**Hand-over after the visit: compact double-acting air cylinder**

The customer builds assembly machines and wants a short air cylinder that pushes and pulls guided tooling. They will take 10,000 a year of this one size.

**What it must do**
- Travel 30 mm, with at least 650 N pushing and 600 N pulling at 6 bar, after friction.
- Work at up to 10 bar and stand 15 bar without yielding.
- Stop a 4 kg load at 0.5 m/s at either end, with no outside stops.
- Take 40 N sideways at the rod tip, fully out.
- Run two shifts at -10 to 70 °C in dusty, sometimes damp air, on filtered air without oil.

**What it must fit**
- ISO 21287 mounting. Either end face may carry it: four M6 on a 38 mm square, and 75 mm between the faces.
- Their plates have two 9 mm centring sleeves on one diagonal, needing seats 5 mm deep. The rear plate also has a 9 mm boss, 2 mm high.
- Male rod thread M10x1.25, 19 mm long. With the rod in, its shoulder stands 7 mm ahead of the front face.
- G1/8 fittings, both on the same side.
- Their stock magnetic switches, for T-slots 5.4 mm at the mouth and 6.6 mm inside. They want to read both ends from any of the other three sides.
- Cylinders stand side by side at 62 mm pitch, so nothing may be wider.
- Mass under 550 g, because some ride on moving slides.

**Money and maker**
Factory cost should stay under €18. The maker is a pneumatics machining shop with €25,000 for new tooling. Its saw cannot hold a slice shorter than half its width. Assembly is by hand at a bench.

# The design

**What the plates and the force decide**

The 38 mm square puts each mounting hole 26.9 mm from the axis. A 50 mm bore would leave 1.9 mm from its wall to the hole centre, so it cannot fit. A 32 mm bore has 804 mm² and pushes only 483 N at 6 bar. A 40 mm bore has 1,257 mm² and gives 754 N. With a 12 mm rod, the pulling side has 1,144 mm² and gives 686 N. Allowing a tenth for friction leaves 679 N and 617 N.

The other load cases are 1,257 N of push at 10 bar, 15 bar proof pressure, 40 N at the rod tip, and the end blow. With about 0.11 kg of its own moving parts, the blow carries 0.5 x 4.11 x 0.5² = 0.51 J; I allow 0.56 J.

**Forty-five millimetres for everything but the stroke**

Taking 30 mm of stroke from 75 mm leaves 45 mm. I spend it as 17.2 mm at each end, up to the face that stops the piston, and 10.6 mm on the piston.

The front 17.2 mm is a 1 mm mouth, a 3.2 mm seal groove, a 1 mm web, an 8 mm bush and a 4 mm buffer. A separate wiper would need another groove, so I use a rod seal with the wiper on it.

An air cushion would stop the load more softly. But a 10 mm cushion sleeve entering the front cap would reach 7.2 mm from the outer face, taking 6 of the bush's 8 mm. Elastic buffers win.

**Two jobs for four corners**

The caps must be held to the barrel, and the corners already belong to the customer's bolts. Screws at the middle of the sides would stand between two switch slots. Those leave 8.6 mm of metal, and the seat for an M5's 8.5 mm head would take all of it.

So the cap screws share the corners. Each is M9x1 outside and tapped M6 inside. Two hold each cap on one diagonal; the other two corners are tapped M6 in the cap, behind the 9 mm sleeve seats. Four such screws per cap would leave no seats for the sleeves, and two are enough:

- At 15 bar the cap sees 1,452 mm² x 1.5 MPa = 2.2 kN, or 1.1 kN a screw.
- 9 N m of tightening gives about 9 / (0.2 x 0.009) = 5 kN a screw.
- The hollow section is 51 - 28 = 23 mm², so it carries about 220 MPa. The customer's M6 bolt, at a usual 10 N m, can pull 8.3 kN through it, or 360 MPa. Class 8.8 steel yields at 640 MPa.

Both caps share one body with the port upward. Turned to face each other, their screws fall on opposite diagonals.

**A barrel that switches can read through**

The barrel is 6063-T6 aluminium, 54.5 mm square and 45 mm long. A steel one of the same shape would add nearly 300 g, breaking the mass limit, and would shunt the magnet's field. Six T-slots run along three sides and on through the caps. The port side stays plain.

The thinnest wall is 2.0 mm, between the bore's mouth and a screw thread. At 15 bar it sees about 1.5 x 20.4 / 2.0 = 15 MPa.

**A piston in two halves**

The rod may turn, so the magnet must be a full ring. A rigid ring cannot be stretched into a groove, so the piston is two halves of 6061-T6, clamped hub to hub on the rod's stem by an M8 nut. The 2 mm magnet lies inside the guide band. Placed beside it, the magnet would lengthen the piston by about 2 mm, which the 45 mm does not have.

The piston's faces are coned by 1 mm, which thickens the lands at their roots, and the caps are dished to match.

**Guiding the rod on a short span**

Fully out, the bush and guide band are 15.3 mm apart, centre to centre. The rod tip is 65.2 mm from the bush's centre. The 40 N then loads the band with 40 x 65.2 / 15.3 = 170 N and the bush with 210 N. Those are 1.7 MPa and 2.2 MPa, light for acetal and PTFE-lined bronze.

The band has 0.04 mm of play a side. The rod would have to swing it 0.08 mm before jamming corner to corner in the bush, so the band bears first. The piston's metal stays 0.4 mm off the bore when centred.

**Stopping the load, and starting again**

Each buffer is a TPU ring standing 1.4 mm above the cap's dished floor. I estimate 0.65 mm of squeeze and a 4.3 kN peak at 10 bar, still to be tested.

A plain ring would keep air from the middle of the piston at the start. Only the area outside 27 mm would work: 684 mm², or 410 N. Four notches let air into the middle. Air enters from the port through a 4 mm passage that opens into the dish.

**Making it at 10,000 a year**

- **Barrel:** extruded with slots and screw channels, then sawn, faced, bored, tapped, honed and anodised. Milling six slots in each barrel would work against the €18.
- **Caps:** solid 6061-T6 extrusion, turned and drilled. Die-cast caps would take much of the tooling money and still need every fit machined. The saw's limit is 27.4 mm and a cap is 16.8 mm, so a stub is faced off each one.
- **Rod and piston halves:** turned; the rod is 303 stainless, ground on its running surface.
- **Cap screws:** cold headed, with rolled outer threads.
- **Guide band:** turned from acetal tube, so that its wall is accurate.
- **Buffers:** injection moulded, one shape for both ends.
- **Bought:** seals, O-rings, bush, magnet and nuts.

**Order of assembly**

1. Press the bush into the front cap. Fit the rod seal from the front, then the buffer and O-ring. Fit the rear cap's buffer and O-ring.
2. Glue the magnet into the front piston half and stretch on its seal.
3. Push the greased rod through the front cap stem first, so its thread and flats never pass the seal.
4. Stack the front half, stem O-ring, band and rear half. Tighten the nut to 11 N m with locking compound.
5. Grease the bore and slide the piston in. The barrel's mouth opens to 40.7 mm for the 40.6 mm seal.
6. Screw down the front cap, then the rear cap, with both ports upward. Test for leaks and run on the rod nut.

**Check against the brief**

- **Force:** 754 N and 686 N before friction, against 650 N and 600 N. Friction is to be tested. So is the start of each stroke, as a buffer may stick to the piston. Until the piston lifts off, only 961 or 848 mm² is sure to be under air, which gives 577 N or 509 N. The full load with a tenth for friction is 722 N or 667 N, so 145 N or 158 N still rests on the buffer's 296 mm². That is 0.49 or 0.53 MPa, less than the air's 0.6 MPa, so air can creep under and bring the full force.
- **Travel:** met, 30 mm: 40.6 mm between the buffer faces, less the 10.6 mm piston.
- **Pressure:** met by calculation at 15 bar for the housing, with 15 MPa in the barrel's thinnest wall, where 6063-T6 yields at 170 MPa or more, and 1.1 kN on screws clamped with 5 kN; a proof test follows. The piston's seat on the rod isn't shown to hold: 6.9 kN of clamping and 1.9 kN of push bring about 220 MPa, and 6061-T6 may yield at 240 MPa. Clamping at a set torque can stray by a quarter, which would pass that, so the seat needs the steel washer described below.
- **4 kg at 0.5 m/s:** to be tested. Hot buffers are the weak spot: at 80 °C I estimate 1.05 mm of the 1.4 mm used.
- **Side load:** met, at 2.2 MPa or less on the guides; acetal, the weaker, yields near 60 MPa.
- **Two shifts, temperature, dust, damp and oil-free air:** to be tested. The cylinder is greased for life and has a wiper.
- **Mounting and rod end:** met, with 75 mm between faces, M6 on 38 mm, both centring fits, and the rod thread and shoulder as asked.
- **Ports:** met, both G1/8 on top.
- **Switches:** the slots are met; switching through the wall is to be tested.
- **Width:** met, 54.8 mm at a 62 mm pitch.
- **Mass:** met, about 495 g from the model's volumes, against 550 g: barrel 155, caps 185, rod 68, cap screws 38 and the rest 49.
- **€18 and the tooling budget:** not costed, so both stay open until the maker prices the parts, dies and moulds. Extruded sections, a shared cap body, four screws and catalogue seals serve them.

One fault stays open. The piston nut's 6.9 kN presses on only 40 mm² of rod shoulder, about 170 MPa, so the aluminium will settle. I expect 4.6 kN to remain against a 3.0 kN pull, to be tested. A blow at the rear end can add 3.2 kN, bringing 250 MPa, so a hard steel washer must be let into the front half before release. 
Only air holds the rod, so a hanging load drops when pressure goes. The valve and pin that prevent this belong to the customer's machine, and guided tooling that doesn't hang needs neither. So the instructions supplied with the cylinders must allow a hanging load only with a pilot-operated check valve in the port whose air holds the load up and, as seals leak, with a locking pin put through the tooling before anyone reaches beneath.

design.py (build123d, millimetres) builds the pieces and their assembly, and ends with product, the parts list, where each made piece names the folder of its shop programs. Its other words: bodies: what moves as one, the first standing still; joins: how the copies of a body hold; joints: a tree, each at 0 in the pose drawn; holds_by: the pair that keeps a setting, or hand, or load; stops: copies that meet at the end of a range; order: each copy with the way it comes from, and how far; show: about six seconds of the product at work; stands: false if it is held, hung or bolted down; mounted: what a wall, door or bench holds; comes_out: pulls right out; part_of: the larger machine; yearly: how many are made in a year; spec: the ratings, loads, sizes and flows of such a product.

FILE: design.py
"""Compact double-acting pneumatic cylinder, ISO 21287: bore 40, stroke 30, male rod, elastic buffers."""
from math import radians, tan

from build123d import *


BORE = 40
STROKE = 30
PLAY = 0.04  # on the diameter of sliding and slip fits
EDGE = 0.2  # edge break, and the radius in turned corners
LEAD = 0.3  # chamfer where a fit goes in
RAMP_L, BORE_RAMP, ROD_RAMP = 1, 20, 15  # length and angles of the lead-ins for piston seal and rod seal
BORE_MOUTH = BORE + 2 * RAMP_L * tan(radians(BORE_RAMP))

# Extruded section of barrel and caps
BARREL_W, CAP_W = 54.5, 54.8
CAP_L, BARREL_BASE_L = 15, 15
BARREL_L = BARREL_BASE_L + STROKE
BODY_L = BARREL_L + 2 * CAP_L
FLANK_R, CORNER_R = 15, 1
SLOT_AT, SLOT_MOUTH, SLOT_W = 7.6, 5.4, 6.6  # T-slots for magnetic switches
SLOT_LIP, SLOT_FLOOR, SLOT_R = 25.3, 22, 0.4  # lip and floor count from the axis, so a switch slides from barrel to cap

# Mounting faces, ISO 21287
SQUARE = 38
SCREWS_AT = [(-SQUARE / 2, SQUARE / 2), (SQUARE / 2, -SQUARE / 2)]
MOUNTS_AT = [(-x, y) for x, y in SCREWS_AT]
MOUNT_D, MOUNT_PITCH, MOUNT_MOUTH = 6, 1, 6.4  # M6, 24 long in a screw and 10 in a free corner, with clear room behind for a bolt 26 deep
MOUNT_CORE = 5.1  # lets two M5 bolts pass right through, their heads in the free corners
SLEEVE_D, SLEEVE_DEPTH = 9, 5  # seats for centring sleeves
CENTRING_DEPTH = 2.1  # in the rear face

# Hollow cap screws
HEAD_D, HEAD_H, HEAD_EDGE = 11.8, 8, 0.5
SOCKET_AF, SOCKET_DEPTH = 8.1, 5  # for an 8 mm hexagon key, ISO 2936
SOCKET_MOUTH, SOCKET_LEAD = 9.8, 0.8
TOOTH_R = 3.5  # the rounded teeth clear the 8.5 head of an ISO 4762 M5
SCREW_D, SCREW_PITCH, SCREW_L, SCREW_THREAD_L, SCREW_TIP = 9, 1, 21, 18, 0.6  # M9x1, tightened to 9 N m
HEAD_SEAT_D, HEAD_SEAT_DEPTH = 12.5, 8.2
SCREW_HOLE_D = 9.2
CHANNEL_D, CHANNEL_THREAD_L = SCREW_D - SCREW_PITCH, 17

# Ports, ISO 228 G1/8
PORT_D, PORT_PITCH, PORT_CORE = 9.73, 0.907, 8.8
PORT_X, PORT_AT, PORT_MOUTH = 8, 8.2, 10.2
PORT_THREAD_L, PORT_DEPTH = 10.8, 12.5  # 8.5 of full thread and the lead of the tap
PASSAGE_D, PASSAGE_X, PASSAGE_Y = 4, 9, 14.5

# Inner side of the caps
SPIGOT_D, SPIGOT_L = BORE - 0.08, 1.8  # the play leaves room for the anodising
CAP_RING_ID, CAP_RING_CORD = 41, 1  # seals on the barrel's end face
CAP_GROOVE_D, CAP_GROOVE_W, CAP_GROOVE_DEPTH = CAP_RING_ID + 2 * CAP_RING_CORD, 1.5, 0.75
DISH_D, DISH_RIM_D, DISH = 31, 38, 1  # the piston thickens toward its middle, and the caps are dished to match
BUFFER_D, BUFFER_ID, BUFFER_H = 27, 17, 4  # 95 Shore A
BUFFER_PROUD = 1.4  # an end blow of 0.56 J at 10 bar takes 0.65 of it, and 1.05 at 80 C
FOOT_D, FOOT_H, FOOT_RAMP = 28, 1.2, 0.6
UNDERCUT_D, UNDERCUT_W = FOOT_D + 0.2, FOOT_H + 0.1
NOTCH_W, NOTCHES, NOTCH_ANGLE = 2.5, 4, 60
DISH_FLOOR = CAP_L + SPIGOT_L - DISH  # this and the other depths count from a cap's outer face
BUFFER_FACE = DISH_FLOOR + BUFFER_PROUD
BUFFER_FLOOR = BUFFER_FACE - BUFFER_H
NUT_ROOM_D, NUT_ROOM_FLOOR = 17, 6.5
BUSH_D, BUSH_L, BUSH_TIGHT = 14, 8, 0.06  # ISO 3547 bush in an H7 seat
GLAND_D, GLAND_AT, GLAND_W = 16.5, 1, 3.2  # the rod seal snaps into this groove from the front
ROD_HOLE_D = 12.6  # between seal and bush
MOUTH_D = 14  # the wiper lip stands free in it

# Piston
PISTON_D, PISTON_L = 39.2, BODY_L - STROKE - 2 * BUFFER_FACE
LAND, SEAL_GROOVE_D, SEAL_GROOVE_W = 1, 31, 3
CROWN_L = DISH + 2 * LAND + SEAL_GROOVE_W
SEAL_W, SEAL_WAIST, SEAL_SQUEEZE = 2.8, 1.2, 0.3
BAND_D, BAND_ID, BAND_L, BAND_GAP = BORE - 0.08, 37, 2.5, 1  # split, so it hugs its seat and its wall, turned to 0.02, alone sets the play
BAND_GROOVE_W, BAND_SEAT_L = 2.6, 2.4  # the seat ends short of the rear half, so only the hub is clamped
MAGNET_D, MAGNET_ID, MAGNET_L = 34, 24, 2
POCKET_D, POCKET_FLOOR = 34.4, CROWN_L + BAND_SEAT_L - MAGNET_L
HUB_D, HUB_L = 23.8, CROWN_L + BAND_GROOVE_W - POCKET_FLOOR
STEM_RING_CORD, STEM_GROOVE_D, STEM_GROOVE_W = 1.5, 10.9, 1.9

# Rod
ROD_D, ROD_OUT = 12, 7
ROD_L = ROD_OUT + BUFFER_FACE + STROKE  # from shoulder to shoulder
SHOULDER_D = ROD_D - PLAY - 2 * RAMP_L * tan(radians(ROD_RAMP))  # at the piston's end, which goes through the seal
THREAD_D, THREAD_PITCH, THREAD_L, THREAD_TIP = 10, 1.25, 19, 0.8  # M10x1.25
RELIEF_D, RELIEF_L, RELIEF_R = 8.2, 2, 0.6
FLATS, FLATS_L = 10, 4.5
SEAT_D, SEAT_L = 8.5, 8  # centres both piston halves
STEM_D, STEM_PITCH, STEM_L, STEM_THREAD_L = 8, 1.25, 19, 9.1  # M8
NUT_AF, NUT_H, NUT_AT = 16, 5, 7.6  # ISO 8675, NUT_AT ahead of the shoulder
STEM_NUT_AF, STEM_NUT_H = 13, 6.8  # ISO 4032, tightened to 11 N m

UP = (Align.CENTER, Align.CENTER, Align.MIN)
DOWN = (Align.CENTER, Align.CENTER, Align.MAX)


def section(width):
    """Square with rounded flanks, and two sensor slots in each side but the top."""
    half = width / 2
    with BuildSketch() as slot:
        with BuildLine():
            Polyline((half, 0), (half, SLOT_MOUTH / 2), (SLOT_LIP, SLOT_MOUTH / 2),
                     (SLOT_LIP - (SLOT_W - SLOT_MOUTH) / 2, SLOT_W / 2), (SLOT_FLOOR, SLOT_W / 2), (SLOT_FLOOR, 0))
            mirror(about=Plane.XZ)
        make_face()
    with BuildSketch() as outline:
        RectangleRounded(width, SQUARE + 2 * FLANK_R, FLANK_R)
        Rectangle(2 * width, width, mode=Mode.INTERSECT)
        fillet([v for v in outline.vertices() if abs(v.Y) > half - EDGE], CORNER_R)
        before = outline.vertices()
        for side in (0, 180, 270):
            with Locations(Rot(Z=side)), Locations((0, SLOT_AT), (0, -SLOT_AT)):
                add(slot.sketch, mode=Mode.SUBTRACT)
        fillet([v for v in outline.vertices() if all(v.distance_to(old) > EDGE for old in before)], SLOT_R)
    return outline.sketch


def recess(d, start, end):
    """Round room on the axis, between two depths under z = 0."""
    return Pos(Z=-start) * Solid.make_cylinder(d / 2, end - start, -Plane.XY)


def rim(part, d, z):
    """The circular edge of that diameter at that height."""
    return [e for e in part.edges().filter_by(GeomType.CIRCLE) if abs(2 * e.radius - d) < 0.01 and abs(e.arc_center.Z - z) < 0.01]


def make_barrel():
    with BuildPart() as barrel:
        with BuildSketch():
            add(section(BARREL_W))
            Circle(BORE / 2, mode=Mode.SUBTRACT)
            with GridLocations(SQUARE, SQUARE, 2, 2):
                Circle(CHANNEL_D / 2, mode=Mode.SUBTRACT)
        extrude(amount=-BARREL_L)
        # each end has a lead-in, and is tapped on one diagonal
        for end in (Plane.XY, Plane((0, 0, -BARREL_L), x_dir=(-1, 0, 0), z_dir=(0, 0, -1))):
            with Locations(end):
                Cone(BORE / 2, BORE_MOUTH / 2, RAMP_L, align=DOWN, mode=Mode.SUBTRACT)
                with Locations(*SCREWS_AT):
                    Hole(SCREW_D / 2, CHANNEL_THREAD_L)
    return barrel.part


def cap_body():
    """What both caps share. The outer face is z = 0, the port looks along +y."""
    inner = -CAP_L - SPIGOT_L
    with BuildPart() as cap:
        extrude(section(CAP_W), amount=-CAP_L)
        # O-ring groove in the joint face, and dished spigot
        with BuildSketch(Plane.XY.offset(-CAP_L)):
            Circle(CAP_GROOVE_D / 2)
            Circle(CAP_GROOVE_D / 2 - CAP_GROOVE_W, mode=Mode.SUBTRACT)
        extrude(amount=CAP_GROOVE_DEPTH, mode=Mode.SUBTRACT)
        with Locations((0, 0, inner)):
            Cylinder(SPIGOT_D / 2, SPIGOT_L, align=UP)
            Cone(DISH_RIM_D / 2, DISH_D / 2, DISH, align=UP, mode=Mode.SUBTRACT)
        chamfer(rim(cap, SPIGOT_D, inner), EDGE)
        # undercut seat of the buffer
        add(recess(BUFFER_D, BUFFER_FLOOR, DISH_FLOOR), mode=Mode.SUBTRACT)
        add(recess(UNDERCUT_D, BUFFER_FLOOR, BUFFER_FLOOR + UNDERCUT_W), mode=Mode.SUBTRACT)
        chamfer(rim(cap, BUFFER_D, -DISH_FLOOR), LEAD)
        with Locations(*SCREWS_AT):
            CounterBoreHole(SCREW_HOLE_D / 2, HEAD_SEAT_D / 2, HEAD_SEAT_DEPTH)
        with Locations(*MOUNTS_AT):
            CounterBoreHole(MOUNT_D / 2, SLEEVE_D / 2, SLEEVE_DEPTH)
        chamfer(rim(cap, MOUNT_D, -SLEEVE_DEPTH), (MOUNT_MOUTH - MOUNT_D) / 2)
        with Locations(Plane((PORT_X, CAP_W / 2, -PORT_AT), z_dir=(0, 1, 0))):
            CounterSinkHole(PORT_D / 2, PORT_MOUTH / 2, PORT_THREAD_L, counter_sink_angle=90)
            Hole(PORT_CORE / 2, PORT_DEPTH)
        # air passage from the bottom of the port to the dish
        with Locations((PASSAGE_X, PASSAGE_Y, -PORT_AT)):
            Cylinder(PASSAGE_D / 2, -inner - PORT_AT, align=DOWN, mode=Mode.SUBTRACT)
    return cap.part


def make_front_cap():
    with BuildPart() as cap:
        add(cap_body())
        CounterBoreHole(ROD_HOLE_D / 2, MOUTH_D / 2, GLAND_AT)
        # seal groove and bush seat
        add(recess(GLAND_D, GLAND_AT, GLAND_AT + GLAND_W), mode=Mode.SUBTRACT)
        add(recess(BUSH_D, BUFFER_FLOOR - BUSH_L, BUFFER_FLOOR), mode=Mode.SUBTRACT)
        chamfer(rim(cap, BUSH_D, -BUFFER_FLOOR), LEAD)
    return cap.part


def make_rear_cap():
    with BuildPart() as cap:
        add(cap_body())
        # centring hole, and room for the piston nut
        Hole(SLEEVE_D / 2, CENTRING_DEPTH)
        add(recess(NUT_ROOM_D, NUT_ROOM_FLOOR, BUFFER_FLOOR), mode=Mode.SUBTRACT)
    return cap.part


def socket():
    """Twelve-point drive: two hexagons, with rounded teeth between their corners."""
    with BuildSketch() as drive:
        for angle in (0, 30):
            RegularPolygon(SOCKET_AF / 2, 6, major_radius=False, rotation=angle)
        fillet(drive.vertices().sort_by_distance((0, 0, 0))[:12], TOOTH_R)
    return drive.sketch


def make_cap_screw():
    """The head stands on z = 0."""
    with BuildPart() as screw:
        Cylinder(HEAD_D / 2, HEAD_H, align=UP)
        Cylinder(SCREW_D / 2, SCREW_L, align=DOWN)
        fillet(rim(screw, HEAD_D, HEAD_H), HEAD_EDGE)
        chamfer(rim(screw, SCREW_D, -SCREW_L), SCREW_TIP)
        with Locations((0, 0, HEAD_H)):
            Hole(MOUNT_D / 2)
            Cone(SOCKET_AF / 2, SOCKET_MOUTH / 2, SOCKET_LEAD, align=DOWN, mode=Mode.SUBTRACT)
        with BuildSketch(Plane.XY.offset(HEAD_H)):
            add(socket())
        extrude(amount=-SOCKET_DEPTH, mode=Mode.SUBTRACT)
        chamfer(rim(screw, MOUNT_D, HEAD_H - SOCKET_DEPTH), (MOUNT_MOUTH - MOUNT_D) / 2)
    return screw.part


def make_rod():
    """The front shoulder is z = 0, the thread points to +z."""
    flank = (THREAD_D - RELIEF_D) / 2
    with BuildPart() as rod:
        Cylinder((ROD_D - PLAY) / 2, ROD_L - RAMP_L, align=DOWN)
        chamfer(rim(rod, ROD_D - PLAY, 0), EDGE)
        Cylinder(RELIEF_D / 2, RELIEF_L, align=UP)
        fillet(rim(rod, RELIEF_D, 0), RELIEF_R)
        with Locations((0, 0, RELIEF_L)):
            Cone(RELIEF_D / 2, THREAD_D / 2, flank, align=UP)
        with Locations((0, 0, RELIEF_L + flank)):
            Cylinder(THREAD_D / 2, THREAD_L - RELIEF_L - flank, align=UP)
        # lead-in for the rod seal, and stem for the piston
        with Locations((0, 0, -ROD_L)):
            Cone(SHOULDER_D / 2, (ROD_D - PLAY) / 2, RAMP_L, align=UP)
            Cylinder((SEAT_D - PLAY) / 2, SEAT_L, align=DOWN)
            Cylinder(STEM_D / 2, STEM_L, align=DOWN)
        with Locations((0, 0, -ROD_L - SEAT_L)):
            Cone(STEM_D / 2, (SEAT_D - PLAY) / 2, LEAD, align=DOWN)
        chamfer(rim(rod, THREAD_D, THREAD_L) + rim(rod, STEM_D, -ROD_L - STEM_L), THREAD_TIP)
        fillet(rim(rod, SEAT_D - PLAY, -ROD_L), EDGE)
        with PolarLocations(FLATS / 2, 2):
            Box(ROD_D, ROD_D, FLATS_L, align=(Align.MIN, Align.CENTER, Align.MAX), mode=Mode.SUBTRACT)
    return rod.part


def make_piston_front():
    """Seal groove, band seat and magnet pocket. The face on the rod's shoulder is z = 0"""
    with BuildPart() as half:
        Cone(DISH_RIM_D / 2, DISH_D / 2, DISH, align=DOWN)
        with Locations((0, 0, -DISH)):
            Cylinder(PISTON_D / 2, CROWN_L - DISH, align=DOWN)
        chamfer(rim(half, PISTON_D, -DISH), EDGE)
        with Locations((0, 0, -CROWN_L)):
            Cylinder(BAND_ID / 2, BAND_SEAT_L, align=DOWN)
        with BuildSketch(Plane.XY.offset(-DISH - LAND)):
            Circle(BORE / 2)
            Circle(SEAL_GROOVE_D / 2, mode=Mode.SUBTRACT)
        extrude(amount=-SEAL_GROOVE_W, mode=Mode.SUBTRACT)
        add(recess(POCKET_D, POCKET_FLOOR, CROWN_L + BAND_SEAT_L), mode=Mode.SUBTRACT)
        add(recess(STEM_GROOVE_D, POCKET_FLOOR - STEM_GROOVE_W, POCKET_FLOOR), mode=Mode.SUBTRACT)
        Hole(SEAT_D / 2)
        chamfer(rim(half, SEAT_D, 0), EDGE)
        chamfer(rim(half, STEM_GROOVE_D, -POCKET_FLOOR), LEAD)
    return half.part


def make_piston_rear():
    """Its hub centres the magnet and bears on the front half at z = 0; its flange keeps the band on"""
    flange = PISTON_L - POCKET_FLOOR - DISH
    with BuildPart() as half:
        Cylinder(HUB_D / 2, HUB_L, align=DOWN)
        with Locations((0, 0, -HUB_L)):
            Cylinder(PISTON_D / 2, flange - HUB_L, align=DOWN)
        with Locations((0, 0, -flange)):
            Cone(DISH_D / 2, DISH_RIM_D / 2, DISH, align=DOWN)
        chamfer(rim(half, HUB_D, 0) + rim(half, PISTON_D, -flange), EDGE)
        Hole(SEAT_D / 2)
    return half.part


def make_guide_band():
    """Split ring that keeps the piston off the bore"""
    with BuildPart() as band:
        with BuildSketch():
            Circle(BAND_D / 2)
            Circle(BAND_ID / 2, mode=Mode.SUBTRACT)
            Rectangle(BAND_GAP, BAND_D, align=(Align.CENTER, Align.MIN), mode=Mode.SUBTRACT)
        extrude(amount=-BAND_L)
    return band.part


def make_buffer():
    """Its foot, on z = 0, snaps into the cap; the notches let air past while the piston rests on it"""
    with BuildPart() as buffer:
        Cylinder(BUFFER_D / 2, BUFFER_H, align=DOWN)
        Cylinder(FOOT_D / 2, FOOT_H, align=DOWN)
        chamfer(rim(buffer, FOOT_D, 0), FOOT_RAMP)
        Hole(BUFFER_ID / 2)
        with Locations((0, 0, -BUFFER_H)), PolarLocations(BUFFER_ID / 2, NOTCHES, start_angle=NOTCH_ANGLE):
            Box(FOOT_D - BUFFER_ID, NOTCH_W, BUFFER_PROUD, align=UP, mode=Mode.SUBTRACT)
    return buffer.part


# Bought parts
def make_ring(outer, inner, length):
    with BuildPart() as ring:
        Cylinder(outer / 2, length, align=DOWN)
        Hole(inner / 2)
        chamfer(ring.edges().filter_by(GeomType.CIRCLE), EDGE)
    return ring.part


def make_o_ring(inner, cord):
    with BuildPart() as ring:
        Torus((inner + cord) / 2, cord / 2)
    return ring.part


def make_piston_seal():
    """Double-acting ring, waisted so that it presses lightly"""
    height = (BORE - SEAL_GROOVE_D) / 2 + SEAL_SQUEEZE
    with BuildPart() as seal:
        with BuildSketch(Plane.XZ), Locations((SEAL_GROOVE_D / 2 + height / 2, 0)):
            SlotOverall(height, SEAL_W)
            with Locations((0, SEAL_W / 2), (0, -SEAL_W / 2)):
                Circle((SEAL_W - SEAL_WAIST) / 2, mode=Mode.SUBTRACT)
        revolve(axis=Axis.Z)
    return seal.part


def make_rod_seal():
    """U-ring whose lips face the pressure, with a wiper lip ahead of its heel at z = 0."""
    rod, wall, back = ROD_D / 2, GLAND_D / 2, 0.2 - GLAND_W
    with BuildPart() as seal:
        with BuildSketch(Plane.XZ):
            Polygon((rod - 0.15, GLAND_AT), (rod + 0.1, -0.5), (rod - 0.3, back), (rod + 0.4, back), ((rod + wall) / 2, back / 2),
                    (wall - 0.4, back), (wall + 0.3, back), (wall, -1), (wall, 0), (rod + 0.7, 0), (rod + 0.25, GLAND_AT), align=None)
        revolve(axis=Axis.Z)
    return seal.part


def make_nut(d, flats, height):
    with BuildPart() as nut:
        with BuildSketch():
            RegularPolygon(flats / 2, 6, major_radius=False, rotation=30)
        extrude(amount=height)
        with BuildSketch(Plane.XZ):
            Polygon((d / 2, 0), (flats / 2, 0), (flats / 2 + 1.7, 1), (flats / 2 + 1.7, height - 1), (flats / 2, height), (d / 2, height), align=None)
        revolve(axis=Axis.Z, mode=Mode.INTERSECT)
    return nut.part


AXIS_Z = CAP_W / 2
PISTON_AT = ROD_L - ROD_OUT


def front(depth, x=0, y=0):
    """A place behind the front face, looking along the rod."""
    return Pos(0, 0, AXIS_Z) * Rot(X=90) * Pos(x, y, -depth)


def rear(depth, x=0, y=0):
    """The same, seen from the rear face, whose screws so stand on the other diagonal"""
    return front(BODY_L) * Rot(Y=180) * Pos(x, y, -depth)


if __name__ == "__main__":
    screw, buffer, cap_ring = make_cap_screw(), make_buffer(), make_o_ring(CAP_RING_ID, CAP_RING_CORD)
    assembly = Compound(children=[
        front(CAP_L) * make_barrel(),  # Barrel-1
        front(0) * make_front_cap(),  # Front cap-1
        rear(0) * make_rear_cap(),  # Rear cap-1
        *[end(HEAD_SEAT_DEPTH, x, y) * screw for end in (front, rear) for x, y in SCREWS_AT],  # Cap screw
        *[end(CAP_L - CAP_GROOVE_DEPTH / 2) * cap_ring for end in (front, rear)],  # Cap O-ring
        *[end(BUFFER_FLOOR) * buffer for end in (front, rear)],  # Buffer
        front(GLAND_AT) * make_rod_seal(),  # Rod seal-1
        front(BUFFER_FLOOR - BUSH_L) * make_ring(BUSH_D + BUSH_TIGHT, ROD_D, BUSH_L),  # Rod bush-1
        front(-ROD_OUT) * make_rod(),  # Piston rod-1
        front(-ROD_OUT - NUT_AT) * make_nut(THREAD_D, NUT_AF, NUT_H),  # Rod nut-1
        front(PISTON_AT) * make_piston_front(),  # Piston front half-1
        front(PISTON_AT + DISH + LAND + SEAL_GROOVE_W / 2) * make_piston_seal(),  # Piston seal-1
        front(PISTON_AT + POCKET_FLOOR - STEM_GROOVE_W / 2) * make_o_ring(SEAT_D, STEM_RING_CORD),  # Stem O-ring-1
        front(PISTON_AT + POCKET_FLOOR) * make_ring(MAGNET_D, MAGNET_ID, MAGNET_L),  # Magnet-1
        front(PISTON_AT + CROWN_L + (BAND_GROOVE_W - BAND_L) / 2) * make_guide_band(),  # Guide band-1
        front(PISTON_AT + POCKET_FLOOR) * make_piston_rear(),  # Piston rear half-1
        rear(BUFFER_FACE) * make_nut(STEM_D, STEM_NUT_AF, STEM_NUT_H),  # Piston nut-1
    ])

OUT, BACK = [0, -1, 0], [0, 1, 0]
NUT_TURN = 360 / THREAD_PITCH  # degrees a millimetre


def thread(male, d, pitch, start, end):
    return {"male": male, "d": d, "pitch": pitch, "from": start, "to": end}


product = {
    "name": "Compact double-acting pneumatic cylinder, ISO 21287, 40 x 30",
    "yearly": 10000,
    "pieces": {
        "Barrel": {"folder": "barrel", "material": "aluminium 6063-T6", "finish": "aluminium",
                   "threads": [thread(False, SCREW_D, SCREW_PITCH, [x, y, 0], [x, y, -CHANNEL_THREAD_L]) for x, y in SCREWS_AT]
                   + [thread(False, SCREW_D, SCREW_PITCH, [x, y, -BARREL_L], [x, y, CHANNEL_THREAD_L - BARREL_L]) for x, y in MOUNTS_AT]},
        "Front cap": {"folder": "front_cap", "material": "aluminium 6061-T6", "finish": "aluminium"},
        "Rear cap": {"folder": "rear_cap", "material": "aluminium 6061-T6", "finish": "aluminium"},
        "Cap screw": {"folder": "cap_screw", "material": "bolt steel 23MnB4", "finish": "zinc steel",
                      "threads": [thread(True, SCREW_D, SCREW_PITCH, [0, 0, -SCREW_L], [0, 0, SCREW_THREAD_L - SCREW_L])]},
        "Piston rod": {"folder": "piston_rod", "material": "stainless steel 303", "finish": "stainless steel"},
        "Piston front half": {"folder": "piston_front", "material": "aluminium 6061-T6", "finish": "aluminium"},
        "Piston rear half": {"folder": "piston_rear", "material": "aluminium 6061-T6", "finish": "aluminium"},
        "Guide band": {"folder": "guide_band", "material": "acetal (POM)", "finish": "white plastic"},
        "Buffer": {"folder": "buffer", "material": "TPU", "finish": "#d8b860 plastic"},
        "Rod seal": {"bought": "pneumatic rod seal with wiper, PU, for groove 12 x 16.5 x 3.2", "material": "rubber PU", "finish": "black rubber"},
        "Piston seal": {"bought": "pneumatic piston seal, double acting, PU, 40 x 31 x 2.8", "material": "rubber PU", "finish": "#2a6fb0 plastic"},
        "Cap O-ring": {"bought": f"ORING {CAP_RING_ID}x{CAP_RING_CORD}", "material": "rubber NBR"},
        "Stem O-ring": {"bought": f"ORING {SEAT_D}x{STEM_RING_CORD}", "material": "rubber NBR"},
        "Rod bush": {"bought": "plain bush ISO 3547, PTFE-lined bronze, 12 x 14 x 8", "material": "phosphor bronze", "finish": "bronze"},
        "Magnet": {"bought": "bonded NdFeB ring magnet 34 x 24 x 2, epoxy coated, magnetised axially", "material": "magnet NdFeB", "finish": "dark grey plastic", "grams": 5.5},
        "Rod nut": {"bought": "thin hexagon nut ISO 8675 M10x1.25", "material": "cold-heading steel C10C", "finish": "zinc steel",
                    "threads": [thread(False, THREAD_D, THREAD_PITCH, [0, 0, 0], [0, 0, NUT_H])]},
        "Piston nut": {"bought": "ISO4032 M8", "finish": "zinc steel"},
    },
    "bodies": {
        "housing": ["Barrel-1"],
        "rod": ["Piston rod-1", "Piston front half-1", "Piston rear half-1", "Piston seal-1", "Stem O-ring-1",
                "Magnet-1", "Guide band-1", "Piston nut-1"],
        "nut": ["Rod nut-1"],
    },
    "joins": [["Rod bush-1", "Front cap-1", "press"], ["Buffer-1", "Front cap-1", "snap"], ["Buffer-2", "Rear cap-1", "snap"],
              ["Magnet-1", "Piston front half-1", "glue"],  # bedded in epoxy on the floor of its pocket
              # the threads hold; the glue is a locking compound that a key undoes for service
              ["Piston nut-1", "Piston rod-1", "glue"], *[[f"Cap screw-{k}", "Barrel-1", "glue"] for k in (1, 2, 3, 4)]],
    # only air holds the rod along its stroke, and it turns freely; the rod nut locks once it is jammed against the user's load
    "joints": [{"name": "stroke", "type": "turn-slide", "on": "housing", "moves": "rod", "at": [0, 0, AXIS_Z], "axis": OUT,
                "range": {"slide": [0, STROKE]}, "holds_by": "load"},
               {"name": "lock nut", "type": "screw", "on": "rod", "moves": "nut", "at": [0, 0, AXIS_Z], "axis": OUT, "pitch": THREAD_PITCH,
                "range": [-NUT_AT * NUT_TURN, (THREAD_L - NUT_AT) * NUT_TURN], "comes_out": True}],
    "stops": [{"joint": "stroke.slide", "at": 0, "between": ["Piston rear half-1", "Buffer-2"]},
              {"joint": "stroke.slide", "at": STROKE, "between": ["Piston front half-1", "Buffer-1"]},
              {"joint": "lock nut", "at": -NUT_AT * NUT_TURN, "between": ["Rod nut-1", "Piston rod-1"]}],
    # bore, rod, band and seals are greased for life as they go in (pneumatic grease, NLGI 2), which also keeps the cap O-rings in their grooves
    "order": [
        {"group": "piston", "steps": [
            {"put": ["Piston front half-1"]},
            {"put": ["Magnet-1"], "from": BACK, "travel": 10},
            {"put": ["Piston seal-1"], "from": BACK, "travel": 15}]},
        {"group": "front", "steps": [
            {"put": ["Front cap-1"]},
            {"put": ["Rod bush-1"], "from": BACK, "travel": 15},
            {"put": ["Rod seal-1"], "from": OUT, "travel": 10},
            {"put": ["Buffer-1", "Cap O-ring-1"], "from": BACK, "travel": 10},
            # the rod goes in stem first, so its thread and flats never pass the seal
            {"put": ["Piston rod-1"], "from": OUT, "travel": 70},
            {"put": ["@piston"], "from": BACK, "travel": 25},
            {"put": ["Stem O-ring-1", "Guide band-1"], "from": BACK, "travel": 25},
            {"put": ["Piston rear half-1"], "from": BACK, "travel": 20},
            {"put": ["Piston nut-1"], "from": BACK, "travel": 15}]},
        {"group": "rear", "steps": [
            {"put": ["Rear cap-1"]},
            {"put": ["Buffer-2", "Cap O-ring-2"], "from": OUT, "travel": 10}]},
        {"put": ["Barrel-1"]},
        {"put": ["@front"], "from": OUT, "travel": 60},
        {"put": ["Cap screw-1", "Cap screw-2"], "from": OUT, "travel": 35},
        {"put": ["@rear"], "from": BACK, "travel": 20},
        {"put": ["Cap screw-3", "Cap screw-4"], "from": BACK, "travel": 35},
        {"put": ["Rod nut-1"], "from": OUT, "travel": 15},
    ],
    "show": [{"move": {"stroke.slide": end}, "seconds": 1.5} for end in (STROKE, 0, STROKE, 0)],
    # it is bolted to its machine by either end face, here the rear one
    "stands": False,
    "mounted": ["Rear cap-1"],
    "part_of": "air-driven machine",
    "spec": {
        "size": [CAP_W, BODY_L + ROD_OUT + THREAD_L, CAP_W],
        "grams": 475,
        # the push at 6 bar; the pull is 686 N
        "work": [{"drive": "stroke.slide", "by": "fluid", "out": "stroke.slide", "travel": STROKE, "newtons": 754, "rated": 754}],
        "loads": [{"in": "Barrel-1", "bar": 10}, {"joint": "stroke.slide", "newtons": 1257},
                  {"on": "Piston rod-1", "newtons": 40, "way": [0, 0, -1], "at": [0, -ROD_OUT - THREAD_L, AXIS_Z]}],
        # each port fills and vents its own chamber; no air passes from port to port
        "flows": [
            {"of": "air", "bar": 10, "in": [PORT_X, PORT_AT, CAP_W - 2], "out": [0, CAP_L + STROKE / 3, AXIS_Z + BORE / 3], "bore": 3},
            {"of": "air", "bar": 10, "in": [-PORT_X, BODY_L - PORT_AT, CAP_W - 2], "out": [0, BODY_L - CAP_L - STROKE / 3, AXIS_Z + BORE / 3],
             "open": {"stroke.slide": STROKE}, "bore": 3}],
        "mates": [["Front cap-1", "G1/8 port"], ["Rear cap-1", "G1/8 port"], ["Piston rod-1", "rod thread M10x1.25"],
                  # ISO 21287 has the hole square of ISO 15552, but no spigot
                  ["Front cap-1", "ISO cylinder front 40", [0, 0, AXIS_Z], OUT], ["Rear cap-1", "ISO cylinder 40", [0, BODY_L, AXIS_Z], BACK]],
    },
}
